Subject: Walking robot for classroom programming sets

Hello,

We supply primary and middle schools with programming kits. Teachers keep asking for something livelier than a wheeled buggy, so we want a biped walking robot driven by the micro:bit. We expect to sell 2,000 a year, delivered assembled. We aim to pay €80 each, with any tooling recovered in the first year's price.

It takes a first-version micro:bit: 51.6 × 42 × 1.6 mm, 40 contacts at 1.27 mm along the lower edge, micro-B USB socket on the top edge. Children must see its display, press both buttons and load programs while it is in place. A teacher should be able to take it out with a screwdriver.

It must walk forwards and turn, lifting each foot at least 8 mm so that the class sees a real step. It should measure distance ahead from 50 mm to 3 m, and notice a pale wall on its left or right before the next step hits it. Lessons also use coloured lights, a beep, a clap and an infrared remote. Children will add toy bricks, which need 4.8 mm holes at 8 mm pitch. Our mascot is an owl, and the robot should have its face.

Standing, leads included, it must fit a tray space 150 mm wide, 80 mm deep and 150 mm high, and weigh under 300 g. It runs at 7.4 V nominal, like the rest of our range, walks for 30 minutes and recharges from a USB supply within 4 hours. It is used indoors on desks and will fall over often. EN 62115 applies, and the battery must be out of reach without a tool.

I understand that you mould plastics, machine, weld, print, do sheet work and finish metal in house, and buy in castings, extrusions, rubber, circuit boards and catalogue parts.

Regards,
Purchasing, classroom products

# The design

**What a step demands**

The limit of 300 g is 2.9 N on one foot. Each foot must rise 8 mm, the robot must turn, and it will fall. Axes: x to the robot's left, y to its back, z up from the floor.

**Design decisions**

1. **Two axes a leg: a hip that yaws and an ankle that rolls.** Both ankles roll together, which puts the weight on one foot and lifts the other; both hips then yaw and carry the free foot forward.
   - One motor with cranks would be cheaper, but it fixes the gait and leaves little to program.
   - A third axis a leg means six servos. Their stall current, 6 × 0.8 = 4.8 A, plus 0.33 A for the rest, exceeds a 5 A converter, and two more servos work against the €80.

2. **Hips 31 mm apart, 20° of lean.** The free foot rises 31 × sin 20° = 10.6 mm in mid-stride. With the hips at 30° it rises 31 × cos 30° × sin 20° = 9.2 mm. The centre of mass is estimated at 56 mm up, 46.8 mm above the ankle axis. At 20° it moves to 46.8 sin 20° − 15.5 cos 20° = 1.4 mm outside the loaded ankle, well inside the sole.

3. **Soles 45 mm square, 8 mm apart.** With both hips at 30° the gap is 31 cos 30° − 23 = 3.8 mm when standing, and 31 cos 30° cos 20° − 23 = 2.2 mm at full lean. One hip turning alone brings the soles together at about 23° when standing, so software must limit the difference between the two hips.

4. **Four identical 13 g metal-geared servos.** They stall at 0.18 N m, and I allow a third of that, 0.06 N m, as steady load.
   - Ankle: 2.9 N × 15.5 mm = 0.045 N m.
   - Hip: estimated at 0.02 N m, still to be tested.
   - Leg top, 12.5 × 1.5 mm with a 2.2 mm hole at mid-span: 2.9 × 41.5 / 4 = 30 N mm, and 30 N mm / 3.9 mm³ = 8 MPa, against a yield of at least 160 MPa.
   - Horn screws at 8.5 and 12.5 mm radius: about 180 / 21 = 8.6 N each at stall.

5. **The leg is a folded arch that holds the ankle at both ends.** The ankle servo lies on the foot with its shaft forward. Carried by the front arm alone, the weight, about 2 mm behind the hip axis, would act about 16 mm from the middle of the servo's 4 mm output bush: 2.9 × 16 / 4 = 12 N at each end of it. A rear arm on a brass bush takes about half the weight instead. The hip has no second bearing: standing on one foot puts up to about 2.9 × 15.5 / 4 = 11 N on each end of its servo's bush, and its wear stays open.

6. **The circuit boards are the body's floor and lid.** They are needed anyway, and this saves two sheet pieces. Four hexagonal pillars join them.
   - The controller socket is 57 mm long. With 0.5 mm clearance and a 1.5 mm wall on each side, the body is 61 mm wide.
   - The micro:bit stands 3 mm above the floor and is 42 mm high. With 0.5 mm above it, the lid sits 45.5 mm up.
   - Each hip servo stands upside down on the floor board, its gear cover hanging through a window.

7. **Sides that slide off sideways.** They hang from the pillars under the lid. Notches open towards the chest pass the buttons, and the display shows between the two sides.

8. **Laser-cut, folded aluminium, 5052 at 1.5 mm.** At 2,000 a year, every €2,000 of tooling adds €1 to each robot in the first year, so I use no stamping dies. All folds have a 1.5 mm inside radius, with relief slots beside those that end within an edge. The metal is anodised blue.

9. **A flat two-cell pack.** At 7.4 V the choice is two round cells or two pouches. A common 65 mm round cell is longer than any side of the 61 × 50 × 45.5 mm body. The 30 × 16 × 33 mm pouch pack fits above the hip servos. It holds 7.4 × 0.65 = 4.8 Wh, which allows 9.6 W on average for 30 minutes. Its holder is the only moulding: a closed, insulating, flame-rated box whose mould needs no slides. The back plate is its lid, so reaching the pack takes a screwdriver.

10. **Supply sized for four stalled servos.** The 5 V rail then carries 3.2 + 0.33 = 3.5 A of the converter's 5 A. At about 90 % efficiency a flat pack at 6.4 V gives 3.1 A, under the 4 A fuse. The 3.3 V regulator sits where fingers hold the robot, so the 5 V rail feeds it: 0.11 A × 1.7 V = 0.19 W, against 0.56 W from a full pack. A stalled servo turns 5 × 0.8 = 4 W into heat that the 4 A fuse never cuts and a child may touch, so each needs its own resettable fuse, its rating found by test in walking and at stall.

11. **An ultrasonic head and two infrared pairs.** A bought module measures ahead and carries the owl mask. The infrared pairs under the shoulders tell left from right. They sit 15.5 mm behind the front lip, and with the hips at 30° a step is 31 mm, so they would have to see a wall at 46.5 mm at least. The body would also yaw 30° each way, taking a pair to 10 mm behind the standing hip and then the lip's corner to 51 mm ahead of it: (10 + 51) / cos 30° = 70 mm, more than the pairs may see. So walks keep the hips within 20°, where the need is (1 + 46) / cos 20° = 50 mm and a step is 21 mm.

12. **USB from above.** A window in the lid lets a slim 9 × 5 mm plug pass between the transducers, which are 10 mm apart.

13. **Sound and remote on the shoulder board.** The buzzer and microphone lie behind the head, and the remote receiver looks forward from under it. All three are surface-mounted, so they add no solder tails above the pack.

**Leads across moving joints**

- Each ankle lead rises inside the leg, leaves by a 4 × 8.5 mm slot that passes its plug, and loops behind the body to allow for hip yaw.
- It enters through a split grommet in the back plate. A cable tie inside takes any pull.
- The leg's slot widens to 6 mm at its middle for a grommet of the same kind, whose 9 mm lips cover the slot.
- A nine-way lead joins the two boards.

**Making**

- Body sides, back plate, legs, foot brackets, soles: laser-cut 5052, folded where needed.
- Owl mask: laser-cut acrylic.
- Pivot bushes: turned brass. Pillars: sawn and turned 6061 hexagon.
- Cell holder: moulded ABS V0.
- Boards: two FR4 boards, bought etched and assembled.
- Bought: servos with horns, micro:bit, ultrasonic module, pack, pads, connectors, switch, LEDs, sensors, buzzer, microphone, remote receiver and handset, grommets, ties, fasteners.

**Assembly**

1. Centre the servos. Bolt the hip servos and pillars to the floor board.
2. Screw a horn to each leg, push it onto the hip spline and fit the centre screw from below.
3. Rivet each bracket to its sole, add the ankle servo and horn, and lift the foot into its leg. Fit the centre screw, horn screws, bush, pivot screw and lock nut.
4. Thread and plug the leads, snap a grommet round each ankle lead into its leg, then push in the micro:bit.
5. Slide the sides in, plug the link lead, screw down the lid and plug in the head with its mask.
6. Tie the ankle leads. Put the padded pack in its holder and screw the holder to the back plate. Snap the plate's grommets in round the leads, plug in the pack and screw the plate on.

To free the micro:bit, take off the head, back plate, lid and sides.

**Check against the brief**

| Target | Verdict |
|---|---|
| 150 × 80 × 150 mm | Met: about 127 wide, 70 deep with lead loops, 130 high |
| Under 300 g | Estimated 252 g; to be weighed |
| Foot lift 8 mm | To be tested; 9.2 mm by geometry with the hips at 30°, once the weight is over the standing foot |
| Walking and turning | To be tested |
| Micro:bit fit, display, buttons, removal | Met: 40-way socket for the 51.6 × 1.6 mm edge; the 17 mm display shows in a 36.6 mm opening; buttons stand 2.1 mm proud of the chest; eight screws free the board |
| Programming in place | Met with a slim plug, up to 9 × 5 mm; a larger one needs the head pulled off, and then stops on the lid 1.1 mm above the socket, which is to be tested |
| 50 mm to 3 m ahead | Module rated 20 mm to 4 m; to be tested |
| Wall on left or right | To be tested; 65 to 150 mm estimated at best, against 50 needed in a walk, with the hips at 20° |
| Lights, beep, clap, remote | Coloured lights, buzzer, microphone and remote receiver fitted; a bought handset, its battery behind a screw, comes in the set, at a cost to the €80; to be tested |
| Toy-brick holes | Met: two of 4.8 mm, 8 mm apart, at each shoulder tip; a 10 mm LED would reach 53.5 mm out and leave no room for a brick on top of the front one, so the LED is a 5 mm one, ending 48 + 2.9 = 50.9 mm out, short of the brick at 51.5 |
| Owl face | Owl mask fitted; its likeness to the buyer's mascot isn't shown, and its outline must be checked against artwork still to be asked for |
| 7.4 V | Met: 2 × 3.7 V |
| 30 minutes' walking | To be tested; about 40 estimated |
| Charge within 4 hours | To be tested; 0.65 Ah / 0.25 A = 2.6 h plus the final taper |
| Battery behind a tool | Met: four screws hold the back plate, and two more the holder to it |
| EN 62115, repeated falls | Missed until each servo has its fuse; the rest to be tested |
| €80 at 2,000 a year | Not costed; parts, labour and the mould must be priced before release; served by four servos, boards as structure, no dies and one simple mould |

Weak spots still open: the hip servo's bush carries the leg alone and may wear, and the hip needs a second bearing if a walking test works it loose; the slide switch is the only stop and merely shuts the converter down, so a failed converter must be tried, and a switch in the pack's lead, rated for at least the fuse's 4 A, fitted if the servos stay live; and the charger's settings need checking against its data sheet before boards are ordered. One already countered: in a bare slot, even with tumbled edges, a chafed ankle lead could short and burn, so a split grommet lines the slot; lead and grommet must outlast a flexing test.

Open points, not yet in the model:

- Release waits for the servo fuses: tests must find a rating that carries a walk and trips at the 0.8 A stall.
- The USB charging socket must be chosen and drawn on the floor board, to suit the 11.6 × 6 mm notch in the right side.

design.py (build123d, millimetres) builds the pieces and their assembly, and ends with product, the parts list, where each made piece names the folder of its shop programs. Its other words: bodies: what moves as one, the first standing still; joins: how the copies of a body hold; joints: a tree, each at 0 in the pose drawn; holds_by: the pair that keeps a setting, or hand, or load; stops: copies that meet at the end of a range; cables: drawn only; order: each copy with the way it comes from, and how far; show: about six seconds of the product at work; in_place: wound, tied or threaded where it sits; yearly: how many are made in a year; spec: the ratings, loads, sizes and flows of such a product; drives: what moves each axis; balances: it walks, flies, swims or balances. Part 1 of 2:

FILE: design.py
"""Micro:bit biped walking robot: two yaw hips and two roll ankles on four micro servos."""

import math

from build123d import *


# Sheet and boards
SHEET = 1.5
BEND_R = 1.5  # the least that 5052 bears
FOLD = SHEET + BEND_R  # from an outer face to where its bend ends
RELIEF = 1.5  # slots beside the folds
RELIEF_R = 0.7
PCB = 1.6
M2, M2_5, M3 = 2.0, 2.5, 3.0
M2_CLEAR, M2_5_CLEAR, M3_CLEAR = 2.2, 2.7, 3.2
RIVET_D, RIVET_HOLE, RIVET_SUNK_D, RIVET_TAIL_D, RIVET_TAIL_H = 2, 2.1, 3.5, 3, 0.8  # DIN 661
CLINCH_HOLE, CLINCH_D, CLINCH_H, CLINCH_SHANK = 4.2, 6.3, 1.5, 0.9  # self-clinching nut M2.5
PITCH = 2.54  # pin headers

# Micro servo, from the underside of its ears; the long end lies at -x
SERVO_L, SERVO_W = 22.8, 12.2
SERVO_NEAR = 6.1  # output axis to the nearer end
SERVO_FAR = SERVO_L - SERVO_NEAR
SERVO_MID = SERVO_L / 2 - SERVO_NEAR
SERVO_UP, SERVO_DOWN = 6.8, 15.9
SERVO_SEAMS = (3.6, -10.2)
SERVO_PLAY = 0.3
EARS_L, EAR_T, EAR_PITCH = 32.3, 2.5, 27.8
EAR_HOLES = (SERVO_MID - EAR_PITCH / 2, SERVO_MID + EAR_PITCH / 2)  # toward the long end
COLLAR_D, COLLAR_H, GEAR_COVER_D, GEAR_COVER_AT = 11.6, 4, 5.6, 6.6
SPLINE_D, SPLINE_ROOT, SPLINE_TEETH, SPLINE_H = 4.8, 4.4, 21, 3
SPLINE_TOP = SERVO_UP + COLLAR_H + SPLINE_H
LEAD_AT = SERVO_DOWN - 4
WIRE = 1.1
HORN_FACE = SPLINE_TOP + 1.2
HORN_HUB_D, HORN_HUB_H, HORN_T, HORN_REACH, HORN_TIP = 7.2, 3.7, 1.5, 18, 4
HORN_SCREWS = (8.5, 12.5)  # they take the torque in shear; the spline screw clamps
HORN_SCREW_D, HORN_SCREW_L, HORN_PILOT, HORN_SCREW_CLEAR = 1.5, 3, 1.1, 1.7
SPLINE_SCREW_L, SPLINE_THREAD = 6, 4.5
EAR_NUT, EAR_NUT_H = 4, 1.2  # DIN 562 M2

# Axes
HIP_X = 15.5
ANKLE_Z = 2 * SHEET + 0.1 + SERVO_W / 2
HIP_RANGE, ANKLE_RANGE = 30, 35

# Leg, about the point where its two axes cross
LEG_W, LEG_DEPTH = 12.5, 43
LEG_TOP = 37
LEG_TOE = 7  # arms below the ankle axis
LEG_IN = LEG_DEPTH / 2 - SHEET
LEAD_SLOT_W, LEAD_SLOT_H, LEAD_SLOT_Z = 4, 8.5, 26.75
PIVOT_D = 5
BUSH_D, BUSH_FLANGE_D, BUSH_FLANGE_T, BUSH_CHAMFER = PIVOT_D - 0.1, 7.5, 0.8, 0.3
PIVOT_GAP, PIVOT_FLOAT = 0.6, 0.6
BUSH_L = PIVOT_GAP + SHEET + PIVOT_FLOAT

# Left foot, from the floor under the ankle axis; +x is outward
SOLE, SOLE_R = 45, 3.5
SOLE_IN, SOLE_FRONT = -11.5, -19.5
SOLE_RIVETS = ((12, -13.8), (18, 12.7))
BRACKET_OUT, BRACKET_FRONT, BRACKET_REAR = 22.5, -17, 18
POST_Y = HORN_FACE - LEG_IN  # the ankle servo's ears bear here
POST_TOP = ANKLE_Z + SERVO_W / 2
UPRIGHT_Y = LEG_IN - PIVOT_GAP
UPRIGHT_IN, UPRIGHT_OUT, UPRIGHT_TOP = -LEG_W / 2, 10.5, 16

# Body, from the carrier board's top
HIP_EAR_Z = LEG_TOP + HORN_FACE
SPACER_D, SPACER_H = 4, 1.5  # under the hip servos' ears
DECK_Z = HIP_EAR_Z - EAR_T - SPACER_H
HIP_SCREWS = [(s * HIP_X, y) for s in (1, -1) for y in EAR_HOLES]
BODY_W, BODY_H = 61, 45.5
BODY_FRONT, BODY_REAR = -23.5, 26.5
EDGE_GAP = 0.4  # cut edges stand off the boards; the top flange alone sets the height
CHEST_X = 18.3
BUTTON_NOTCH_X, BUTTON_NOTCH_H = 24.5, 11.6
SIDE_NOTCH_W, SIDE_NOTCH_H = 11.6, 6  # for the switch on the left and the charging socket on the right
BOARD_SCREW_X, BOARD_SCREW_Y = 24.5, (-10.5, 15.5)
BOARD_SCREWS = [(s * BOARD_SCREW_X, y) for s in (1, -1) for y in BOARD_SCREW_Y]
PILLAR_FLATS, PILLAR_L, PILLAR_THREAD, PILLAR_DRILLED = 5, BODY_H - SHEET, 7.5, 9.5
PILLAR_TAP_DRILL, PILLAR_MOUTH = 2.05, 3
TOP_FLANGE_X, TOP_FLANGE_Y = 21, (-14, 19.5)
REAR_FLANGE_X, REAR_FLANGE_LOW_X, REAR_FLANGE_STEP = 18.5, 22, 15
BACK_SCREW_X, BACK_SCREW_Z = 23, (20, 39)
BACK_SCREWS = [(s * BACK_SCREW_X, z) for s in (1, -1) for z in BACK_SCREW_Z]
GROMMET_X, GROMMET_Z, GROMMET_NECK = 16.5, 8.5, 5  # ankle leads
GROMMET_HOLE, GROMMET_BORE, GROMMET_D, GROMMET_LIP, GROMMET_SLIT = 6, 4, 9, 1.5, 0.2
TIE_W, TIE_T, TIE_HEAD = 2.5, 1, (3.6, 5, 4.7)
BACK_Y = BODY_REAR + SHEET

# Cell pack, in a closed holder over the hip servos; the back plate is its lid
CELL_W, CELL_T, CELL_L, CELL_R = 30, 16, 33, 3  # two 803030 pouches and their protection board
CELL_WIRE, CELL_LEAD_AT = 1.3, 2
PAD_L, PAD_W, PAD_T, PAD_SQUEEZED = 24, 15, 1.5, 1  # the foam gives as the pouches swell
HOLDER_W, HOLDER_H, HOLDER_R, HOLDER_WALL, DRAFT = 34.6, 21.4, 3, 1.5, 0.5  # at its mouth
HOLDER_DEPTH = PAD_SQUEEZED + CELL_L
HOLDER_Z = DECK_Z + 32.5
LEAD_NOTCH_W, LEAD_NOTCH_L = 10, 9
LUG_X, LUG_DROP, LUG_W, BOSS_D, BOSS_H, ROOT_R = 13, 15, 8, 5, 6, 0.5
HOLDER_SCREW_D, HOLDER_SCREW_L, HOLDER_PILOT, HOLDER_SCREW_CLEAR = 2.2, 6.5, 1.75, 2.4
SKID_T, SKID_L, SKID_PLAY = 1.2, 16, 0.3
SKID_DROP = HOLDER_Z - HIP_EAR_Z - SERVO_DOWN - SKID_PLAY

# Carrier board
CARRIER_W, CARRIER_FRONT, CARRIER_REAR, CARRIER_R = 63, -33.5, 26, 4
WINDOW_PLAY = 0.3
SOCKET_L, SOCKET_W, SOCKET_H, SOCKET_Y = 57, 7, 10, -20.5
SOCKET_PINS = [((k - 19.5) * PITCH / 2, (-1) ** k * PITCH / 2) for k in range(40)]
PIXEL, PIXEL_PITCH, PIXEL_Y = 5, 15.4, -29.3
PIXELS = [((k - 1.5) * PIXEL_PITCH, PIXEL_Y) for k in range(4)]
PILOT_LAMP_X, PILOT_LAMP_Y = 29, -26.3
SWITCH_L, SWITCH_W, SWITCH_H, SWITCH_X = 10.6, 7, 5.5, 30.5
SWITCH_FRAME_T = 0.3
SWITCH_PINS = [(-1.5, k * 4) for k in (-1, 0, 1)]
LEVER, LEVER_OUT, LEVER_TRAVEL = 3.4, 6, 4
SERVO_HEADERS = [(0, -8 + k * 3.6) for k in range(4)]
SERVO_PLUG_H = 14
LINK_WAYS, LINK_PITCH, LINK_Y = 9, 2, (-13.9, -12.5)  # JST PH, on the carrier and the shoulder board
LINK_BOX = (19.9, 4.5, 6)
LINK_FOOT_L, LINK_FOOT_H, LINK_TAIL = 22, 0.6, 4.2  # the upper socket is surface-mounted
CELL_WAYS, CELL_PITCH, CELL_SOCKET_Y = 5, 2.5, 21.5  # JST XH: two contacts for each pole, and the thermistor
CELL_BOX = (14.9, 5.75, 7)
PLUG_PROUD = 2
PIN, PIN_TAIL = 0.64, 3
GRIP = 0.04  # spring contacts close this much on what is plugged in
PIN_HOLE, FINE_HOLE = 1.0, 0.8

# micro:bit, from the middle of its contact edge
BIT_W, BIT_H = 51.6, 42
BIT_Z = DECK_Z + 3
BIT_RINGS, BIT_RING_Z, BIT_RING_D, BIT_PAD_W, BIT_PAD_T = (-21.6, -11.43, 0, 11.43, 21.6), 7.9, 4, 5.2, 0.1
BIT_MIDDLE, BIT_LED_PITCH = 21.3, 4
BIT_BUTTON_X, BIT_BUTTON, BIT_BUTTON_H = 20, 6.2, 3
USB_W, USB_H, USB_L = 7.5, 2.6, 5.5  # micro-B
USB_TABS, USB_TAB = [(s * 3.2, BIT_H - 1.4) for s in (1, -1)], (0.9, 1.8)

# Shoulder board
SHOULDER_Z = DECK_Z + BODY_H
SHOULDER_TOP = SHOULDER_Z + PCB
SHOULDER_HALF = [(35, BODY_FRONT, 5), (44, -15, 6), (64, -15, 8), (63, 5, 14), (49, 20, 20), (30, BACK_Y, 20)]
TIP_HOLES, TIP_HOLE_D = [(s * 55.5, y) for s in (1, -1) for y in (-3.5, 4.5)], 4.8
USB_Y = SOCKET_Y + PCB / 2 + USB_H / 2
USB_GRIP = (9, 5)  # the kit's programming lead has a slim micro-B plug, which passes between the transducers
USB_WINDOW = tuple(size + 2 * WINDOW_PLAY for size in USB_GRIP)
LAMP_D, LAMP_L, LAMP_FLANGE_D, LAMP_FLANGE_T = 5, 8.7, 5.8, 1  # leaves room for a toy brick on the tip
LAMP_X, LAMP_Y, LAMP_LEG = 48, -1, 2.5
LAMP_PINS = [(s * PITCH / 2, 0) for s in (-1, 1)]
TRIMMER_W, TRIMMER_L, TRIMMER_H, TRIMMER_X, TRIMMER_Y = 7, 6.6, 4.8, 37.3, -6.2
TRIMMER_PINS = [(-PITCH, -PITCH / 2), (0, PITCH / 2), (PITCH, -PITCH / 2)]
IR_W, IR_L, IR_H, IR_X, IR_Y = 9, 5.5, 5.3, 35.7, -11.5
IR_PINS = [((k - 1.5) * 2.1, 0) for k in range(4)]
BUZZER, BUZZER_AT = (12, 12, 3), (0, 14)
MICROPHONE, MICROPHONE_AT = (4, 3, 1.1), (-14, 8)
RECEIVER, RECEIVER_AT = (7.5, 3, 5.3), (16, -17)

# Head, from the middle of the ultrasonic module's front face
SONAR_W, SONAR_H, SONAR_Y, SONAR_Z = 46, 21, -9, 114.6
SONAR_SCREWS = [(x, z) for x in (-21, 21) for z in (-8.5, 8.5)]
CAN_D, CAN_L, CAN_BORE, CAN_X, CAN_Z = 16, 12, 13.4, 13, 0.9
CAN_CRIMP_AT, CAN_CRIMP_W, CAN_CRIMP_DEEP = 2, 0.5, 0.2
CRYSTAL_W, CRYSTAL_H, CRYSTAL_L, CRYSTAL_Z = 10.2, 3.7, 3.3, 7.3
SONAR_PIN_Z, SONAR_PIN_BACK = -8.7, 5.4
HEAD_PINS = [((k - 1.5) * PITCH, 0) for k in range(4)]
HEAD_SOCKET_Y, HEAD_SOCKET_H = SONAR_Y + SONAR_PIN_BACK, 8.5
MASK_T, MASK_PLAY = 1.5, 0.35
NECK_W, NECK_FOOT_W, NECK_FOOT_H, CHIN_X, CHIN_Z = 13, 8.5, 1, 18, -13.4
OWL_CHEEK = [(27.3, -9.8), (31.2, -1), (29.7, 6), (25.4, 11.4)]
OWL_EAR = [(27.3, 13.3), (26.7, 15), (21, 15.4), (15.7, 13.7)]
OWL_CROWN = 14.8

ON_FLOOR = (Align.CENTER, Align.CENTER, Align.MIN)
HANGING = (Align.CENTER, Align.CENTER, Align.MAX)


def outline(corners, plane=Plane.XY):
    """A closed outline through corners (u, v), or (u, v, radius) where they are rounded."""
    with BuildSketch(plane) as sketch:
        with BuildLine():
            Polyline(*[c[:2] for c in corners], close=True)
        make_face()
        for u, v, radius in (c for c in corners if len(c) == 3):
            fillet(sketch.vertices().sort_by_distance((u, v, 0))[0], radius)
    return sketch.sketch


def bend_section(centre, one_way, other_way):
    """The section of a square bend about centre, between two outward directions."""
    with BuildSketch(Plane(centre, x_dir=one_way, z_dir=Vector(one_way).cross(Vector(other_way)))) as sketch:
        Circle(FOLD)
        Circle(BEND_R, mode=Mode.SUBTRACT)
        Rectangle(FOLD, FOLD, align=Align.MIN, mode=Mode.INTERSECT)
    return sketch.sketch


def spline_section(z):
    """The servo's 21-tooth output spline."""
    steps = 2 * SPLINE_TEETH
    radii = (SPLINE_D / 2, SPLINE_ROOT / 2)
    return outline([(radii[k % 2] * math.cos(k * math.tau / steps), radii[k % 2] * math.sin(k * math.tau / steps)) for k in range(steps)], Plane.XY.offset(z))


def across_y(y):
    """The upright plane at y; it faces the front."""
    return Plane.XZ.offset(-y)


def row(ways, pitch):
    return [((k - (ways - 1) / 2) * pitch, 0) for k in range(ways)]


def shifted(points, x, y):
    return [(u + x, v + y) for u, v in points]


# ---------------------------------------------------------------- sheet pieces


def make_leg():
    top, half = LEG_TOP - ANKLE_Z, LEG_DEPTH / 2
    with BuildPart() as leg:
        profile = [(-half, -LEG_TOE), (-half, top, FOLD), (half, top, FOLD), (half, -LEG_TOE),
                   (LEG_IN, -LEG_TOE), (LEG_IN, top - SHEET, BEND_R), (-LEG_IN, top - SHEET, BEND_R), (-LEG_IN, -LEG_TOE)]
        extrude(outline(profile, Plane.YZ), LEG_W / 2, both=True)
        fillet(leg.edges().filter_by(Axis.Y).group_by(Axis.Z)[0], LEG_W / 2 - 0.25)
        for horn_seat in (Plane((0, 0, top), x_dir=(0, 1, 0), z_dir=(0, 0, 1)), Plane((0, -half, 0), x_dir=(0, 0, 1), z_dir=(0, -1, 0))):
            with BuildSketch(horn_seat):
                Circle(M2_CLEAR / 2)
                with Locations(*[(r, 0) for r in HORN_SCREWS]):
                    Circle(HORN_SCREW_CLEAR / 2)
            extrude(amount=-SHEET, mode=Mode.SUBTRACT)
        with BuildSketch(across_y(half)):
            Circle(PIVOT_D / 2)
            with Locations((0, LEAD_SLOT_Z - ANKLE_Z)):  # passes the ankle servo's plug, then holds a split grommet round the lead
                Circle(GROMMET_HOLE / 2)
                RectangleRounded(LEAD_SLOT_W, LEAD_SLOT_H, 1.5)
        extrude(amount=SHEET, mode=Mode.SUBTRACT)
    return leg.part


def make_left_sole():
    with BuildPart() as sole:
        with BuildSketch():
            with Locations((SOLE_IN + SOLE / 2, SOLE_FRONT + SOLE / 2)):
                RectangleRounded(SOLE, SOLE, SOLE_R)
        extrude(amount=SHEET)
        with Locations(*[Location((x, y, 0), (180, 0, 0)) for x, y in SOLE_RIVETS]):  # countersunk from below
            CounterSinkHole(RIVET_HOLE / 2, RIVET_SUNK_D / 2, counter_sink_angle=90)
    return sole.part


def make_right_sole():
    with BuildPart() as sole:
        add(mirror(make_left_sole(), Plane.YZ, mode=Mode.PRIVATE))
    return sole.part


def make_left_foot_bracket():
    near, far = -SERVO_NEAR - SERVO_PLAY, SERVO_FAR + SERVO_PLAY
    front, rear, rise = POST_Y + FOLD, UPRIGHT_Y - FOLD, SHEET + FOLD
    base = [(SOLE_IN, front), (near, front), (near, front + RELIEF, RELIEF_R), (near + RELIEF, front + RELIEF, RELIEF_R),
            (near + RELIEF, BRACKET_FRONT, 2), (far - RELIEF, BRACKET_FRONT, 2),
            (far - RELIEF, front + RELIEF, RELIEF_R), (far, front + RELIEF, RELIEF_R), (far, front), (BRACKET_OUT, front),
            (BRACKET_OUT, BRACKET_REAR, 2), (UPRIGHT_OUT + RELIEF, BRACKET_REAR, 1),
            (UPRIGHT_OUT + RELIEF, rear - RELIEF, RELIEF_R), (UPRIGHT_OUT, rear - RELIEF, RELIEF_R), (UPRIGHT_OUT, rear),
            (UPRIGHT_IN, rear), (UPRIGHT_IN, rear - RELIEF, RELIEF_R), (SOLE_IN, rear - RELIEF, 2)]
    with BuildPart() as bracket:
        extrude(outline(base, Plane.XY.offset(SHEET)), SHEET, dir=(0, 0, 1))
        for x0, x1 in ((SOLE_IN, near), (far, BRACKET_OUT)):  # a post behind each ear
            extrude(bend_section((x0, front, rise), (0, -1, 0), (0, 0, -1)), x1 - x0, dir=(1, 0, 0))
            extrude(outline([(x0, rise), (x1, rise), (x1, POST_TOP, 2.4), (x0, POST_TOP, 2.4)], across_y(POST_Y)), SHEET, dir=(0, 1, 0))
        extrude(bend_section((UPRIGHT_IN, rear, rise), (0, 1, 0), (0, 0, -1)), UPRIGHT_OUT - UPRIGHT_IN, dir=(1, 0, 0))
        upright = [(UPRIGHT_IN, rise), (UPRIGHT_OUT, rise), (UPRIGHT_OUT, UPRIGHT_TOP, 3), (UPRIGHT_IN, UPRIGHT_TOP, 3)]
        extrude(outline(upright, across_y(UPRIGHT_Y)), SHEET, dir=(0, -1, 0))
        with Locations(across_y(POST_Y)), Locations(*[(x, ANKLE_Z) for x in EAR_HOLES]):
            Hole(M2_CLEAR / 2, SHEET)
        with Locations(across_y(UPRIGHT_Y)), Locations((0, ANKLE_Z)):  # pivot screw
            Hole(M3_CLEAR / 2, SHEET)
        with Locations(*[(x, y, 2 * SHEET) for x, y in SOLE_RIVETS]):
            Hole(RIVET_HOLE / 2, SHEET)
    return bracket.part


def make_right_foot_bracket():
    with BuildPart() as bracket:
        add(mirror(make_left_foot_bracket(), Plane.YZ, mode=Mode.PRIVATE))
    return bracket.part


def make_left_body_side():
    """A cover that hangs from two pillars; it slides off sideways and frees the micro:bit."""
    out, notch = BODY_W / 2, SIDE_NOTCH_W / 2
    x, front, rear, top = out - FOLD, BODY_FRONT + FOLD, BODY_REAR - FOLD, BODY_H - FOLD
    foot, rim, (flange0, flange1) = EDGE_GAP, BODY_H - EDGE_GAP, TOP_FLANGE_Y
    chest_z, button_z = SOCKET_H + EDGE_GAP, BIT_Z + BIT_MIDDLE - DECK_Z
    wall = [(front + 1, foot), (-notch, foot), (-notch, SIDE_NOTCH_H, RELIEF_R), (notch, SIDE_NOTCH_H, RELIEF_R), (notch, foot), (rear, foot), (rear, rim),
            (flange1 + RELIEF, rim), (flange1 + RELIEF, top - RELIEF, RELIEF_R), (flange1, top - RELIEF, RELIEF_R), (flange1, top),
            (flange0, top), (flange0, top - RELIEF, RELIEF_R), (flange0 - RELIEF, top - RELIEF, RELIEF_R), (flange0 - RELIEF, rim),
            (front, rim), (front, chest_z), (front + 1, chest_z, RELIEF_R)]
    low, high = button_z - BUTTON_NOTCH_H / 2, button_z + BUTTON_NOTCH_H / 2
    chest = [(x, chest_z), (x, rim), (CHEST_X, rim, 1), (CHEST_X, high, 2), (BUTTON_NOTCH_X, high, 1),
             (BUTTON_NOTCH_X, low, 1), (CHEST_X, low, 2), (CHEST_X, chest_z, 1)]
    rear_flange = [(x, foot), (x, rim), (REAR_FLANGE_X, rim, 1), (REAR_FLANGE_X, REAR_FLANGE_STEP, 1), (REAR_FLANGE_LOW_X, REAR_FLANGE_STEP, 2), (REAR_FLANGE_LOW_X, foot, 1)]
    with BuildPart() as side:
        extrude(outline(wall, Plane.YZ.offset(out)), SHEET, dir=(-1, 0, 0))
        # chest flange, notched for the micro:bit's button
        extrude(bend_section((x, front, chest_z), (1, 0, 0), (0, -1, 0)), rim - chest_z, dir=(0, 0, 1))
        extrude(outline(chest, across_y(BODY_FRONT)), SHEET, dir=(0, 1, 0))
        # rear flange for the back plate
        extrude(bend_section((x, rear, foot), (1, 0, 0), (0, 1, 0)), rim - foot, dir=(0, 0, 1))
        extrude(outline(rear_flange, across_y(BODY_REAR)), SHEET, dir=(0, -1, 0))
        # top flange, clamped between the pillars and the shoulder board
        extrude(bend_section((x, flange0, top), (1, 0, 0), (0, 0, 1)), flange1 - flange0, dir=(0, 1, 0))
        extrude(outline([(x, flange0), (x, flange1), (TOP_FLANGE_X, flange1, 1), (TOP_FLANGE_X, flange0, 1)], Plane.XY.offset(BODY_H)), SHEET, dir=(0, 0, -1))
        with Locations(*[(BOARD_SCREW_X, y, BODY_H) for y in BOARD_SCREW_Y]):
            Hole(M2_5_CLEAR / 2, SHEET)
        with Locations(across_y(BODY_REAR)), Locations(*[(BACK_SCREW_X, z) for z in BACK_SCREW_Z]):
            Hole(CLINCH_HOLE / 2, SHEET)
    return side.part


def make_right_body_side():
    with BuildPart() as side:
        add(mirror(make_left_body_side(), Plane.YZ, mode=Mode.PRIVATE))
    return side.part


def make_back_plate():
    """Closes the body and the cell holder, and draws out with it"""
    edge, rim = BODY_W / 2 - FOLD, BODY_H - EDGE_GAP
    inner, outer = GROMMET_X - GROMMET_NECK / 2, GROMMET_X + GROMMET_NECK / 2
    half = [(inner, 0, 2), (inner, GROMMET_Z), (outer, GROMMET_Z), (outer, 0, 2), (edge, 0, 1.5), (edge, rim, 1.5)]
    with BuildPart() as plate:
        extrude(outline(half + [(-c[0], *c[1:]) for c in reversed(half)]), SHEET, dir=(0, 0, 1))
        with BuildSketch():
            with Locations(*BACK_SCREWS):
                Circle(M2_5_CLEAR / 2)
            with Locations(*[(s * GROMMET_X, GROMMET_Z) for s in (1, -1)]):  # the grommets, clipped round their leads, snap in from below
                Circle(GROMMET_HOLE / 2)
            with Locations(*[(s * LUG_X, HOLDER_Z - LUG_DROP - DECK_Z) for s in (1, -1)]):
                Circle(HOLDER_SCREW_CLEAR / 2)
        extrude(amount=SHEET, mode=Mode.SUBTRACT)
    return plate.part


def make_owl_mask():
    neck_end = SHOULDER_TOP - SONAR_Z
    step = neck_end + NECK_FOOT_H
    with BuildPart() as mask:
        with BuildSketch():
            with BuildLine():
                Polyline((0, neck_end), (NECK_FOOT_W / 2, neck_end), (NECK_FOOT_W / 2, step), (NECK_W / 2, step), (NECK_W / 2, CHIN_Z), (CHIN_X, CHIN_Z))
                ThreePointArc((CHIN_X, CHIN_Z), *OWL_CHEEK[:2])
                ThreePointArc(*OWL_CHEEK[1:])
                ThreePointArc(OWL_CHEEK[-1], *OWL_EAR[:2])
                ThreePointArc(*OWL_EAR[1:])
                mirror(about=Plane.YZ)
                ThreePointArc(OWL_EAR[-1], (0, OWL_CROWN), (-OWL_EAR[-1][0], OWL_EAR[-1][1]))
            make_face()
            with Locations((-CAN_X, CAN_Z), (CAN_X, CAN_Z)):
                Circle(CAN_D / 2 + MASK_PLAY, mode=Mode.SUBTRACT)
            with Locations(*SONAR_SCREWS):
                Circle(M2_CLEAR / 2, mode=Mode.SUBTRACT)
            with Locations((0, CRYSTAL_Z)):
                SlotOverall(CRYSTAL_W + 2 * MASK_PLAY, CRYSTAL_H + 2 * MASK_PLAY, mode=Mode.SUBTRACT)
            with Locations((0, SONAR_PIN_Z)):  # clears the header's solder joints
                SlotCenterToCenter(3 * PITCH, PITCH, mode=Mode.SUBTRACT)
        extrude(amount=MASK_T)
    return mask.part


def make_pivot_bush():
    """Clamped to the foot's upright; the leg's rear arm turns on it"""
    with BuildPart() as bush:
        Cylinder(BUSH_FLANGE_D / 2, BUSH_FLANGE_T, align=HANGING)
        Cylinder(BUSH_D / 2, BUSH_L, align=ON_FLOOR)
        chamfer(bush.edges().group_by(Axis.Z)[-1], BUSH_CHAMFER)
        Hole(M3_CLEAR / 2)
    return bush.part


def make_pillar():
    """Joins the two boards"""
    with BuildPart() as pillar:
        with BuildSketch():
            RegularPolygon(PILLAR_FLATS / 2, 6, major_radius=False)
        extrude(amount=PILLAR_L)
        with Locations(Location((0, 0, PILLAR_L)), Location((0, 0, 0), (180, 0, 0))):
            CounterSinkHole(M2_5 / 2, PILLAR_MOUTH / 2, PILLAR_THREAD, counter_sink_angle=90)
            Hole(PILLAR_TAP_DRILL / 2, PILLAR_DRILLED)
    return pillar.part


# ---------------------------------------------------------------- boards


def carrier_outline():
    """The edge, and a window for each hip servo's gear cover."""
    with BuildSketch() as sketch:
        with Locations((0, (CARRIER_FRONT + CARRIER_REAR) / 2)):
            RectangleRounded(CARRIER_W, CARRIER_REAR - CARRIER_FRONT, CARRIER_R)
        with Locations((-HIP_X, SERVO_MID), (HIP_X, SERVO_MID)):
            RectangleRounded(SERVO_W + 2 * WINDOW_PLAY, SERVO_L + 2 * WINDOW_PLAY, 0.8, mode=Mode.SUBTRACT)
    return sketch.sketch


def make_carrier_board():
    with BuildPart() as board:
        extrude(carrier_outline(), PCB, dir=(0, 0, 1))
        with BuildSketch():
            with Locations(*BOARD_SCREWS):
                Circle(M2_5_CLEAR / 2)
            with Locations(*HIP_SCREWS):
                Circle(M2_CLEAR / 2)
            with Locations(*[p for at in SERVO_HEADERS for p in shifted(row(3, PITCH), *at)], *shifted(SWITCH_PINS, SWITCH_X, 0),
                           *shifted(row(CELL_WAYS, CELL_PITCH), 0, CELL_SOCKET_Y)):
                Circle(PIN_HOLE / 2)
            with Locations(*shifted(SOCKET_PINS, 0, SOCKET_Y), *shifted(row(LINK_WAYS, LINK_PITCH), 0, LINK_Y[0])):
                Circle(FINE_HOLE / 2)
        extrude(amount=PCB, mode=Mode.SUBTRACT)
    return board.part


def shoulder_outline():
    """The edge with its two hands, and the window over the micro:bit's USB socket."""
    edge = outline(SHOULDER_HALF + [(-x, y, r) for x, y, r in reversed(SHOULDER_HALF)])
    with BuildSketch() as sketch:
        add(edge)
        with Locations((0, USB_Y)):
            RectangleRounded(*USB_WINDOW, 1, mode=Mode.SUBTRACT)
    return sketch.sketch


def make_shoulder_board():
    with BuildPart() as board:
        extrude(shoulder_outline(), PCB, dir=(0, 0, 1))
        with BuildSketch():
            with Locations(*BOARD_SCREWS):
                Circle(M2_5_CLEAR / 2)
            with Locations(*TIP_HOLES):
                Circle(TIP_HOLE_D / 2)
            with Locations(*shifted(HEAD_PINS, 0, HEAD_SOCKET_Y)):
                Circle(PIN_HOLE / 2)
            for s in (1, -1):
                with Locations(*shifted(LAMP_PINS, s * LAMP_X, LAMP_Y), *shifted(TRIMMER_PINS, s * TRIMMER_X, TRIMMER_Y), *shifted(IR_PINS, s * IR_X, IR_Y)):
                    Circle(FINE_HOLE / 2)
        extrude(amount=PCB, mode=Mode.SUBTRACT)
    return board.part


# ---------------------------------------------------------------- servo


def make_servo_case():
    with BuildPart() as case:
        with BuildSketch(Plane.XY.offset(-SERVO_DOWN)):
            with Locations((-SERVO_MID, 0)):
                RectangleRounded(SERVO_L, SERVO_W, 0.6)
        extrude(amount=SERVO_DOWN + SERVO_UP)
        with BuildSketch(*[Plane.XY.offset(z) for z in SERVO_SEAMS]):  # seams of gear cover and bottom cap
            with Locations((-SERVO_MID, 0)):
                Rectangle(SERVO_L + 1, SERVO_W + 1)
                RectangleRounded(SERVO_L - 0.5, SERVO_W - 0.5, 0.35, mode=Mode.SUBTRACT)
        extrude(amount=0.25, mode=Mode.SUBTRACT)
        with BuildSketch():
            with Locations((-SERVO_MID, 0)):
                RectangleRounded(EARS_L, SERVO_W, 2.5)
            with Locations(*[(-x, 0) for x in EAR_HOLES]):
                Circle(M2 / 2, mode=Mode.SUBTRACT)
        extrude(amount=EAR_T)
        with BuildSketch(Plane.XY.offset(SERVO_UP)):
            Circle(COLLAR_D / 2)
            with Locations((-GEAR_COVER_AT, 0)):
                Circle(GEAR_COVER_D / 2)
        extrude(amount=COLLAR_H)
        with Locations((0, 0, SERVO_UP + COLLAR_H)):  # the output's bush
            Hole(SPLINE_D / 2 + 0.03, COLLAR_H)
        with Locations((SERVO_NEAR, 0, -LEAD_AT)):  # where the lead comes out
            Box(3, 3 * WIRE + 0.6, WIRE + 0.6, mode=Mode.SUBTRACT)
        with Locations(*[(-SERVO_MID + s * (SERVO_L / 2 - 1.8), t * (SERVO_W / 2 - 1.8), -SERVO_DOWN) for s in (1, -1) for t in (1, -1)]):
            Cylinder(1.2, 0.6, align=ON_FLOOR, mode=Mode.SUBTRACT)  # the four case screws
    return case.part


def make_servo_output():
    with BuildPart() as output:
        with Locations((0, 0, SERVO_UP + 0.05)):
            Cylinder(SPLINE_D / 2, SPLINE_TOP - SPLINE_H + 0.3 - SERVO_UP - 0.05, align=ON_FLOOR)
        extrude(spline_section(SPLINE_TOP), SPLINE_H, dir=(0, 0, -1))
        with Locations((0, 0, SPLINE_TOP)):
            Hole(M2 / 2, SPLINE_THREAD)
    return output.part


def make_servo_horn():
    with BuildPart() as horn:
        with Locations((0, 0, HORN_FACE)):
            Cylinder(HORN_HUB_D / 2, HORN_HUB_H, align=HANGING)
        arm = [(0, -3), (HORN_REACH, -HORN_TIP / 2, 1.8), (HORN_REACH, HORN_TIP / 2, 1.8), (0, 3)]
        extrude(outline(arm, Plane.XY.offset(HORN_FACE)), HORN_T, dir=(0, 0, -1))
        extrude(spline_section(SPLINE_TOP), SPLINE_H, dir=(0, 0, -1), mode=Mode.SUBTRACT)
        Hole(M2_CLEAR / 2)
        with Locations(*[(r, 0, HORN_FACE) for r in HORN_SCREWS]):
            Hole(HORN_PILOT / 2)
    return horn.part


# ---------------------------------------------------------------- micro:bit: x across, y up, z toward the front


def make_microbit_board():
    with BuildPart() as board:
        edge = [(-BIT_W / 2, 0, 1), (BIT_W / 2, 0, 1), (BIT_W / 2, BIT_H, 3), (-BIT_W / 2, BIT_H, 3)]
        extrude(outline(edge), PCB, dir=(0, 0, -1))
        add(make_microbit_rings(), mode=Mode.SUBTRACT)
        with Locations(*[(x, BIT_RING_Z) for x in BIT_RINGS]):
            Hole(BIT_RING_D / 2)
        with Locations(*USB_TABS):
            Box(*USB_TAB, PCB, align=HANGING, mode=Mode.SUBTRACT)
        for x, y, size in ((13, 27, 6), (-11, 26, 5), (18, 15, 2.5), (12, 15, 2.5)):  # processor, USB chip and sensors
            with Locations((x, y, -PCB)):
                Box(size, size, 0.9, align=HANGING)
    return board.part


def make_microbit_rings():
    """Five plated holes; the pad of each runs down to the contact edge."""
    with BuildPart() as rings:
        with Locations(*[(x, BIT_RING_Z) for x in BIT_RINGS]):
            Cylinder(BIT_PAD_W / 2, PCB, align=HANGING)
            Box(BIT_PAD_W, BIT_RING_Z - 0.5, BIT_PAD_T, align=(Align.CENTER, Align.MAX, Align.MAX))
            Hole(BIT_RING_D / 2)
    return rings.part


def make_microbit_leds():
    with BuildPart() as leds:
        with Locations((0, BIT_MIDDLE)), GridLocations(BIT_LED_PITCH, BIT_LED_PITCH, 5, 5):
            Box(0.9, 2.2, 0.6, align=ON_FLOOR)
    return leds.part


def make_microbit_buttons():
    with BuildPart() as buttons:
        with Locations(*[(s * BIT_BUTTON_X, BIT_MIDDLE) for s in (1, -1)]):
            Box(BIT_BUTTON, BIT_BUTTON, BIT_BUTTON_H, align=ON_FLOOR)
            Cylinder(1.75, BIT_BUTTON_H + 1.3, align=ON_FLOOR)
            with GridLocations(4.4, 4.4, 2, 2):
                Cylinder(0.5, BIT_BUTTON_H + 0.6, align=ON_FLOOR)
    return buttons.part


def make_microbit_button_frames():
    with BuildPart() as frames:
        with BuildSketch(Plane.XY.offset(BIT_BUTTON_H)):
            with Locations(*[(s * BIT_BUTTON_X, BIT_MIDDLE) for s in (1, -1)]):
                Rectangle(BIT_BUTTON, BIT_BUTTON)
                Circle(1.85, mode=Mode.SUBTRACT)
                with GridLocations(4.4, 4.4, 2, 2):
                    Circle(0.5, mode=Mode.SUBTRACT)
        extrude(amount=0.3)
        with Locations(*[(s * BIT_BUTTON_X, BIT_MIDDLE) for s in (1, -1)]), GridLocations(4.5, BIT_BUTTON + 0.3, 2, 2):  # solder legs
            Box(0.8, 0.3, BIT_BUTTON_H + 0.3, align=ON_FLOOR)
        with Locations(*[(s * BIT_BUTTON_X, BIT_MIDDLE) for s in (1, -1)]), GridLocations(4.5, BIT_BUTTON + 1.2, 2, 2):
            Box(0.8, 1.2, 0.3, align=ON_FLOOR)
    return frames.part


def make_microbit_usb():
    with BuildPart() as usb:
        with BuildSketch(across_y(BIT_H + 1)):
            with Locations((0, -PCB - USB_H / 2)):
                RectangleRounded(USB_W, USB_H, 0.6)
        extrude(amount=USB_L)
        with BuildSketch(across_y(BIT_H + 1)):
            with Locations((0, -PCB - USB_H / 2)):
                RectangleRounded(USB_W - 0.6, USB_H - 0.6, 0.4)
        extrude(amount=USB_L - 1.5, mode=Mode.SUBTRACT)
        with Locations(*[(x, y, -PCB - 0.2) for x, y in USB_TABS]):  # the shell's two tabs come through to the front
            Box(*USB_TAB, PCB + 0.4, align=ON_FLOOR)
    return usb.part


def make_microbit_battery_socket():
    with BuildPart() as socket:
        with Locations((-17, BIT_H - 4, -PCB)):
            Box(7.9, 6, 5, align=HANGING)
        with Locations((-17, BIT_H - 3, -PCB - 0.6)):
            Box(5.2, 5, 3.6, align=HANGING, mode=Mode.SUBTRACT)
    return socket.part


# ---------------------------------------------------------------- ultrasonic module: x across, y up, z toward the front


def make_sonar_board():
    with BuildPart() as board:
        with BuildSketch():
            RectangleRounded(SONAR_W, SONAR_H, 1)
            with Locations(*SONAR_SCREWS):
                Circle(M2_CLEAR / 2, mode=Mode.SUBTRACT)
            with Locations(*shifted(HEAD_PINS, 0, SONAR_PIN_Z)):
                Circle(PIN_HOLE / 2, mode=Mode.SUBTRACT)
        extrude(amount=-PCB)
    return board.part


def make_sonar_chips():
    """Three chips and the header's bar on the back"""
    with BuildPart() as chips:
        with Locations((-CAN_X, 1, -PCB), (0, 2, -PCB), (CAN_X, 1, -PCB)):
            Box(3.9, 8.7, 1.5, align=HANGING)
        with BuildSketch(Plane.XY.offset(-PCB)):
            with Locations((0, SONAR_PIN_Z)):
                Rectangle(4 * PITCH, PITCH)
            with Locations(*shifted(HEAD_PINS, 0, SONAR_PIN_Z)):
                Rectangle(PIN, PIN, mode=Mode.SUBTRACT)
        extrude(amount=-PITCH)
    return chips.part


def make_sonar_pins():
    tip = SHOULDER_TOP + HEAD_SOCKET_H - 6 - SONAR_Z
    with BuildPart() as pins:
        with Locations(*[(x, SONAR_PIN_Z, MASK_T) for x, _ in HEAD_PINS]):
            Box(PIN, PIN, MASK_T + SONAR_PIN_BACK + PIN / 2, align=HANGING)
        with Locations(*[(x, (SONAR_PIN_Z + tip) / 2, -SONAR_PIN_BACK) for x, _ in HEAD_PINS]):
            Box(PIN, SONAR_PIN_Z - tip, PIN)
    return pins.part


def make_sonar_can():
    with BuildPart() as can:
        Cylinder(CAN_D / 2, CAN_L, align=ON_FLOOR)
        fillet(can.edges().group_by(Axis.Z)[-1], 0.5)
        with BuildSketch(Plane.XY.offset(CAN_CRIMP_AT)):  # crimped onto its base
            Circle(CAN_D / 2 + 1)
            Circle(CAN_D / 2 - CAN_CRIMP_DEEP, mode=Mode.SUBTRACT)
        extrude(amount=CAN_CRIMP_W, mode=Mode.SUBTRACT)
        with Locations((0, 0, 3)):
            Cylinder(CAN_BORE / 2, CAN_L, align=ON_FLOOR, mode=Mode.SUBTRACT)
            Cylinder(4.75, 3.5, align=ON_FLOOR)  # piezo disc
        with Locations((0, 0, 6.5)):  # radiating cone
            Cone(1.5, 3.5, 1.8, align=ON_FLOOR)
        with Locations((0, 0, 6.9)):
            Cone(0.8, 3.1, 1.4, align=ON_FLOOR, mode=Mode.SUBTRACT)
    return can.part


def make_sonar_liner():
    with BuildPart() as liner:
        with BuildSketch(Plane.XY.offset(3)):
            Circle(CAN_BORE / 2)
            Circle(4.75, mode=Mode.SUBTRACT)
        extrude(amount=CAN_L - 3.5)
        with Locations((0, 0, 5)):
            Cylinder(CAN_BORE / 2 - 0.4, CAN_L, align=ON_FLOOR, mode=Mode.SUBTRACT)
    return liner.part


def make_sonar_crystal():
    with BuildPart() as crystal:
        with BuildSketch():
            with Locations((0, CRYSTAL_Z)):
                SlotOverall(CRYSTAL_W, CRYSTAL_H)
        extrude(amount=CRYSTAL_L)
        fillet(crystal.edges().group_by(Axis.Z)[-1], 0.5)
    return crystal.part


# ---------------------------------------------------------------- parts on the boards, standing on z = 0


def make_edge_socket():
    """Takes the micro:bit's 51.6 x 1.6 contact edge, 40 ways at 1.27."""
    with BuildPart() as socket:
        Box(SOCKET_L, SOCKET_W, SOCKET_H, align=ON_FLOOR)
        with Locations((0, 0, BIT_Z - DECK_Z)):
            Box(BIT_W, PCB - GRIP, SOCKET_H, align=ON_FLOOR, mode=Mode.SUBTRACT)
        chamfer(socket.faces().sort_by(Axis.Z)[-1].inner_wires()[0].edges(), 0.6)
    return socket.part


def make_edge_socket_pins():
    with BuildPart() as pins:
        with Locations(*SOCKET_PINS):
            Box(0.5, 0.3, PIN_TAIL, align=HANGING)
    return pins.part


def make_colour_led():
    with BuildPart() as led:
        Box(PIXEL, PIXEL, 1.6, align=ON_FLOOR)
        with Locations((0, 0, 1.6)):
            Hole(2, 0.2)
    return led.part


def make_switch_body():
    with BuildPart() as body:
        Box(SWITCH_W, SWITCH_L, SWITCH_H, align=ON_FLOOR)
        with Locations((SWITCH_W / 2, 0, SWITCH_H / 2)):
            Box(4, LEVER + LEVER_TRAVEL, LEVER + 0.2, mode=Mode.SUBTRACT)
        with Locations(*SWITCH_PINS):
            Box(0.4, 0.7, PIN_TAIL, align=HANGING)
    return body.part


def make_switch_frame():
    """The steel face plate, folded over the top of the body."""
    with BuildPart() as frame:
        with Locations((SWITCH_W / 2, 0, 0)):
            Box(SWITCH_FRAME_T, SWITCH_L, SWITCH_H + SWITCH_FRAME_T, align=(Align.MIN, Align.CENTER, Align.MIN))
        with Locations((SWITCH_W / 2, 0, SWITCH_H)):
            Box(1, SWITCH_L, SWITCH_FRAME_T, align=(Align.MAX, Align.CENTER, Align.MIN))
        with Locations((SWITCH_W / 2, 0, SWITCH_H / 2)):
            Box(1, LEVER + LEVER_TRAVEL + 0.4, LEVER + 0.4, mode=Mode.SUBTRACT)
    return frame.part


def make_switch_lever():
    with BuildPart() as lever:  # at "on"
        with Locations((SWITCH_W / 2 - 1.95, -LEVER_TRAVEL / 2, SWITCH_H / 2)):
            Box(LEVER_OUT + 1.95, LEVER, LEVER, align=(Align.MIN, Align.CENTER, Align.CENTER))
    return lever.part


def make_servo_header():
    with BuildPart() as header:
        Box(3 * PITCH, PITCH, PITCH, align=ON_FLOOR)
        with Locations(*[(x, 0, -PIN_TAIL) for x, _ in row(3, PITCH)]):
            Box(PIN, PIN, PIN_TAIL + PITCH + 6, align=ON_FLOOR)
    return header.part


def make_servo_plug():
    with BuildPart() as plug:
        Box(3 * PITCH, PITCH, SERVO_PLUG_H, align=ON_FLOOR)
        chamfer(plug.edges().filter_by(Axis.Z).group_by(Axis.Y)[0], 0.5)  # keyed side
        with Locations(*row(3, PITCH)):
            Box(PIN - GRIP, PIN - GRIP, 6.5, align=ON_FLOOR, mode=Mode.SUBTRACT)
        with Locations(*[(x, 0, SERVO_PLUG_H) for x, _ in row(3, PITCH)]):
            Hole(0.75, 2)
    return plug.part


def keyed_socket(ways, pitch, box, tail=PIN_TAIL):
    """A shrouded wire-to-board socket with a keyway in its front wall."""
    length, width, height = box
    with BuildPart() as socket:
        Box(length, width, height, align=ON_FLOOR)
        with Locations((0, 0, 1.5)):
            Box(length - 1.2, width - 1.2, height, align=ON_FLOOR, mode=Mode.SUBTRACT)
        with Locations((0, -width / 2, 1.5)):
            Box(pitch, 2, height, align=ON_FLOOR, mode=Mode.SUBTRACT)
        with Locations(*[(x, 0, -tail) for x, _ in row(ways, pitch)]):
            Box(0.5, 0.5, tail + height - 1, align=ON_FLOOR)
    return socket.part


def keyed_plug(ways, pitch, box):
    length, width, height = box
    with BuildPart() as plug:
        with Locations((0, 0, 1.5)):
            Box(length - 1.2, width - 1.2, height - 1.5, align=ON_FLOOR)
        with Locations((0, -width / 2 + 0.5, 1.5)):
            Box(pitch - 0.2, 1, height - 1.5, align=ON_FLOOR)
        with Locations((0, 0, height)):
            Box(length, width, PLUG_PROUD, align=ON_FLOOR)
        with Locations(*row(ways, pitch)):
            Box(0.5 - GRIP, 0.5 - GRIP, height - 0.5, align=ON_FLOOR, mode=Mode.SUBTRACT)
        with Locations(*[(x, 0, height + PLUG_PROUD) for x, _ in row(ways, pitch)]):
            Hole(0.75, 1.5)
    return plug.part


def make_link_socket():
    return keyed_socket(LINK_WAYS, LINK_PITCH, LINK_BOX)


def make_upper_link_socket():
    with BuildPart() as socket:
        Box(LINK_FOOT_L, LINK_BOX[1], LINK_FOOT_H, align=ON_FLOOR)
        with Locations((0, 0, LINK_FOOT_H)):
            add(keyed_socket(LINK_WAYS, LINK_PITCH, LINK_BOX, tail=0))
        with Locations(*row(LINK_WAYS, LINK_PITCH)):
            Box(0.5, LINK_TAIL, 0.3, align=(Align.CENTER, Align.MAX, Align.MIN))
    return socket.part


def make_link_plug():
    return keyed_plug(LINK_WAYS, LINK_PITCH, LINK_BOX)


def make_cell_socket():
    return keyed_socket(CELL_WAYS, CELL_PITCH, CELL_BOX)


def make_cell_plug():
    return keyed_plug(CELL_WAYS, CELL_PITCH, CELL_BOX)


def make_head_socket():
    with BuildPart() as socket:
        Box(4 * PITCH, 2.5, HEAD_SOCKET_H, align=ON_FLOOR)
        with Locations(*[(x, 0, HEAD_SOCKET_H) for x, _ in HEAD_PINS]):
            Box(PIN - GRIP, PIN - GRIP, 6.5, align=HANGING, mode=Mode.SUBTRACT)
            Cone(PIN / 2, 0.8, 0.4, align=HANGING, mode=Mode.SUBTRACT)
        with Locations(*HEAD_PINS):
            Box(0.6, 0.25, PIN_TAIL, align=HANGING)
    return socket.part


def make_lamp():
    """A 5 mm LED lying forward; its legs go down at y = 0."""
    radius, flange = LAMP_D / 2, LAMP_FLANGE_D / 2
    with BuildPart() as lamp:
        with BuildSketch(Plane((0, -LAMP_LEG, flange), x_dir=(0, -1, 0), z_dir=(0, 0, 1))):
            with BuildLine():
                Polyline((LAMP_L, 0), (0, 0), (0, flange), (LAMP_FLANGE_T, flange), (LAMP_FLANGE_T, radius), (LAMP_L - radius, radius))
                RadiusArc((LAMP_L - radius, radius), (LAMP_L, 0), radius)
            make_face()
        revolve(axis=Axis((0, 0, flange), (0, 1, 0)))
        add(make_lamp_leads(), mode=Mode.SUBTRACT)
    return lamp.part


def make_lamp_leads():
    level = LAMP_FLANGE_D / 2
    with BuildPart() as leads:
        with Locations(*[(x, 0, level + 0.25) for x, _ in LAMP_PINS]):
            Box(0.5, 0.5, level + 0.25 + PIN_TAIL, align=HANGING)
        with Locations(*[(x, 0, level) for x, _ in LAMP_PINS]):
            Box(0.5, LAMP_LEG + 4, 0.5, align=(Align.CENTER, Align.MAX, Align.CENTER))
        for x, width in ((-0.6, 2.6), (1.5, 1)):  # anvil and post
            with Locations((x, -LAMP_LEG - 5, level)):
                Box(width, 3, 0.5)
    return leads.part


def make_trimmer():
    with BuildPart() as trimmer:
        Box(TRIMMER_W, TRIMMER_L, TRIMMER_H, align=ON_FLOOR)
        with GridLocations(2.2, TRIMMER_L, 3, 2):  # ribbed faces
            Box(0.7, 0.6, TRIMMER_H, align=ON_FLOOR, mode=Mode.SUBTRACT)
        with Locations((0, 0, TRIMMER_H)):
            Hole(2, 1)
        with Locations(*TRIMMER_PINS):
            Cylinder(0.25, PIN_TAIL, align=HANGING)
    return trimmer.part


def make_trimmer_rotor():
    with BuildPart() as rotor:
        with Locations((0, 0, TRIMMER_H - 1)):
            Cylinder(2, 1.6, align=ON_FLOOR)
        with Locations((0, 0, TRIMMER_H + 0.6)):
            Box(3, 0.6, 0.8, align=HANGING, mode=Mode.SUBTRACT)
            Box(0.6, 3, 0.8, align=HANGING, mode=Mode.SUBTRACT)
    return rotor.part


def make_infrared_pair():
    """Emitter and detector looking forward; it hangs below z = 0 and its leads go up at y = 0."""
    front = -1 - IR_L
    with BuildPart() as pair:
        with Locations((0, front + IR_L / 2, 0)):
            Box(IR_W, IR_L, IR_H, align=HANGING)
        with BuildSketch(across_y(front)):
            with Locations((0, -IR_H / 2)), GridLocations(4.2, 0, 2, 1):
                RectangleRounded(3.4, 3.8, 0.5)
        extrude(amount=-1.6, mode=Mode.SUBTRACT)
        with Locations(*[(s * 2.1, front + 1.7, -IR_H / 2) for s in (1, -1)]):
            Sphere(1.4)
    return pair.part


def make_infrared_leads():
    with BuildPart() as leads:
        with Locations(*[(x, 0, -IR_H / 2) for x, _ in IR_PINS]):
            Box(0.5, 0.5, IR_H / 2 + PCB + 1.8, align=ON_FLOOR)
        with Locations(*[(x, -0.5, -IR_H / 2) for x, _ in IR_PINS]):
            Box(0.5, 1, 0.5, align=ON_FLOOR)
    return leads.part


def make_buzzer():
    with BuildPart() as buzzer:
        Box(*BUZZER, align=ON_FLOOR)
        with Locations((0, 0, BUZZER[2])):
            Hole(1, 1)
    return buzzer.part


def make_microphone():
    with BuildPart() as microphone:
        Box(*MICROPHONE, align=ON_FLOOR)
        with Locations((0, 0, MICROPHONE[2])):
            Hole(0.3, 0.5)
    return microphone.part


def make_remote_receiver():
    """Its lens looks forward."""
    with BuildPart() as receiver:
        Box(*RECEIVER, align=ON_FLOOR)
        with Locations((0, -0.6, RECEIVER[2] / 2)):
            Sphere(1.9)
    return receiver.part


# ---------------------------------------------------------------- cell and holder: x across, y up, z forward from the back plate


def holder_outside():
    """The holder before it is hollowed: a box, and under it two lugs, each with a screw boss and a skid that stops on a hip servo in a fall."""
    floor = -HOLDER_H / 2 + HOLDER_WALL / 2
    lugs = [(s * LUG_X, -LUG_DROP) for s in (1, -1)]
    with BuildPart() as outside:
        with BuildSketch():
            RectangleRounded(HOLDER_W, HOLDER_H, HOLDER_R)
        extrude(amount=HOLDER_DEPTH + HOLDER_WALL, taper=DRAFT)
        fillet(outside.faces().sort_by(Axis.Z)[-1].edges(), 1.5 * HOLDER_WALL)
        with BuildSketch():
            with Locations(*[(x, y + LUG_W / 2) for x, y in lugs]):
                SlotCenterToCenter(LUG_W, LUG_W, rotation=90)
        extrude(amount=HOLDER_WALL, taper=DRAFT)
        fillet(outside.edges(Select.NEW).group_by(Axis.Z)[-1], ROOT_R)
        with BuildSketch():
            with Locations(*lugs):
                Circle(BOSS_D / 2)
        extrude(amount=BOSS_H, taper=DRAFT)
        fillet(outside.edges(Select.NEW).group_by(Axis.Z)[-1], ROOT_R)
        for drop, length in ((LUG_DROP, BOSS_H), (SKID_DROP, SKID_L)):
            with BuildSketch():
                with Locations(*[(x, floor) for x, _ in lugs]):
                    Rectangle(SKID_T, drop + floor, align=(Align.CENTER, Align.MAX))
            extrude(amount=length, taper=DRAFT)
    return outside.part


def make_cell_holder():
    with BuildPart() as room:
        with BuildSketch():
            RectangleRounded(HOLDER_W - 2 * HOLDER_WALL, HOLDER_H - 2 * HOLDER_WALL, HOLDER_R - HOLDER_WALL)
        extrude(amount=HOLDER_DEPTH, taper=DRAFT)
        fillet(room.faces().sort_by(Axis.Z)[-1].edges(), HOLDER_WALL / 2)
    with BuildPart() as holder:
        add(holder_outside())
        add(room.part, mode=Mode.SUBTRACT)
        half = LEAD_NOTCH_W / 2
        notch = [(-half, 0), (half, 0), (half - 0.5, LEAD_NOTCH_L, 2), (0.5 - half, LEAD_NOTCH_L, 2)]  # the pack's lead leaves through the floor
        extrude(outline(notch, across_y(-HOLDER_H / 2)), 2 * HOLDER_WALL, dir=(0, 1, 0), mode=Mode.SUBTRACT)
        with BuildSketch():
            with Locations(*[(s * LUG_X, -LUG_DROP) for s in (1, -1)]):
                Circle(HOLDER_PILOT / 2)
        extrude(amount=BOSS_H, mode=Mode.SUBTRACT)
    return holder.part

def make_cell():
    """In its shrink sleeve; the protection board lies at z = 0, where the lead comes out."""
    with BuildPart() as cell:
        with BuildSketch():
            RectangleRounded(CELL_W, CELL_T, CELL_R)
        extrude(amount=CELL_L)
        fillet(cell.edges().group_by(Axis.Z)[-1], 1)
        with Locations((0, -CELL_T / 2, CELL_LEAD_AT)):
            Box(CELL_WAYS * CELL_WIRE + 0.6, 4, CELL_WIRE + 0.6, mode=Mode.SUBTRACT)
    return cell.part


def make_pad(length, width):
    with BuildPart() as pad:
        with BuildSketch():
            RectangleRounded(length, width, 2)
        extrude(amount=PAD_T)
    return pad.part


# ---------------------------------------------------------------- fasteners

PAN_HEADS = {HORN_SCREW_D: (3, 1.1), M2: (4, 1.6), HOLDER_SCREW_D: (4.2, 1.8), M2_5: (5, 2.1), M3: (5.6, 2.4)}


def cross_recess(d, z):
    with BuildSketch(Plane.XY.offset(z)) as sketch:
        Rectangle(1.1 * d, 0.28 * d)
        Rectangle(0.28 * d, 1.1 * d)
    return sketch.sketch


def make_pan_screw(d, length):
    across, high = PAN_HEADS[d]
    with BuildPart() as screw:
        Cylinder(across / 2, high, align=ON_FLOOR)
        fillet(screw.edges().group_by(Axis.Z)[-1], high / 2)
        Cylinder(d / 2, length, align=HANGING)
        chamfer(screw.edges().group_by(Axis.Z)[0], 0.12 * d)
        extrude(cross_recess(d, high), -0.6 * high, mode=Mode.SUBTRACT)
    return screw.part


def make_spline_screw():
    with BuildPart() as screw:
        Cylinder(2.5, 0.5, align=ON_FLOOR)  # washer head
        Cylinder(2, 1.8, align=ON_FLOOR)
        fillet(screw.edges().group_by(Axis.Z)[-1], 0.9)
        Cylinder(M2 / 2, SPLINE_SCREW_L, align=HANGING)
        chamfer(screw.edges().group_by(Axis.Z)[0], 0.12 * M2)
        extrude(cross_recess(M2, 1.8), -1.1, mode=Mode.SUBTRACT)
    return screw.part


def make_sole_rivet():
    """As set: flush under the sole, its tail upset on the bracket."""
    with BuildPart() as rivet:
        Cone(RIVET_HOLE / 2, RIVET_SUNK_D / 2, (RIVET_SUNK_D - RIVET_HOLE) / 2, align=HANGING)
        Cylinder(RIVET_HOLE / 2, 2 * SHEET, align=HANGING)
        with Locations((0, 0, -2 * SHEET)):
            Cylinder(RIVET_TAIL_D / 2, RIVET_TAIL_H, align=HANGING)
        fillet(rivet.edges().group_by(Axis.Z)[0], RIVET_TAIL_H / 2)
    return rivet.part


def make_clinch_nut():
    with BuildPart() as nut:
        Cylinder(CLINCH_D / 2, CLINCH_H, align=ON_FLOOR)
        Cylinder(CLINCH_HOLE / 2, CLINCH_SHANK, align=HANGING)
        Hole(M2_5 / 2)
    return nut.part


def make_ear_nut():
    """Square, so that the servo's case beside it keeps it from turning."""
    with BuildPart() as nut:
        Box(EAR_NUT, EAR_NUT, EAR_NUT_H, align=ON_FLOOR)
        Hole(M2 / 2)
    return nut.part


def make_hip_spacer():
    with BuildPart() as spacer:
        Cylinder(SPACER_D / 2, SPACER_H, align=ON_FLOOR)
        Hole(M2_CLEAR / 2)
    return spacer.part


def make_grommet():
    """Slit through one side, so that it opens round a lead whose plug is already on."""
    with BuildPart() as grommet:
        Cylinder(GROMMET_HOLE / 2, SHEET, align=HANGING)
        with Locations((0, 0, 0), (0, 0, -SHEET - GROMMET_LIP)):
            Cylinder(GROMMET_D / 2, GROMMET_LIP, align=ON_FLOOR)
        rims = grommet.edges().filter_by(GeomType.CIRCLE).group_by(Axis.Z)
        fillet(rims[0] + rims[-1], 0.7)
        Hole(GROMMET_BORE / 2)
        Box(GROMMET_D, GROMMET_SLIT, GROMMET_D, align=(Align.MIN, Align.CENTER, Align.CENTER), mode=Mode.SUBTRACT)
    return grommet.part


def make_cable_tie():
    """Drawn tight on a servo lead, which runs along z; its head can't pass the grommet."""
    with BuildPart() as tie:
        with BuildSketch():
            SlotOverall(3 * WIRE + 2 * TIE_T, WIRE + 2 * TIE_T)
            SlotOverall(3 * WIRE, WIRE, mode=Mode.SUBTRACT)
        extrude(amount=TIE_W / 2, both=True)
        with Locations((1.5 * WIRE + TIE_T / 2, 0, 0)):
            Box(*TIE_HEAD, align=(Align.MIN, Align.CENTER, Align.CENTER))
    return tie.part


def make_nut(d, flats, high, collar=0):
    with BuildPart() as nut:
        with BuildSketch():
            RegularPolygon(flats / 2, 6, major_radius=False)
        extrude(amount=high)
        if collar:  # holds the nylon ring
            Cylinder(flats / 2 - 0.15, high + collar, align=ON_FLOOR)
        Hole(d / 2)
    return nut.part


# ---------------------------------------------------------------- places

RIGHT, LEFT, FRONT, BACK, DOWN, UP = (-1, 0, 0), (1, 0, 0), (0, -1, 0), (0, 1, 0), (0, 0, -1), (0, 0, 1)
SIDES = (1, -1)  # the robot's left, then its right


def place(at, z=UP, x=LEFT):
    return Location(Plane(at, x_dir=x, z_dir=z))


def hip(s):
    return place((s * HIP_X, 0, HIP_EAR_Z), DOWN, FRONT)


def ankle(s):
    return place((s * HIP_X, POST_Y, ANKLE_Z), FRONT, (-s, 0, 0))


SERVOS = [hip(s) for s in SIDES] + [ankle(s) for s in SIDES]
HORNS = [place((s * HIP_X, 0, HIP_EAR_Z), DOWN, BACK) for s in SIDES] + [place((s * HIP_X, POST_Y, ANKLE_Z), FRONT, UP) for s in SIDES]
BIT = place((0, SOCKET_Y - PCB / 2, BIT_Z), FRONT)
SONAR = place((0, SONAR_Y, SONAR_Z), FRONT)
HOLDER = place((0, BODY_REAR, HOLDER_Z), FRONT)
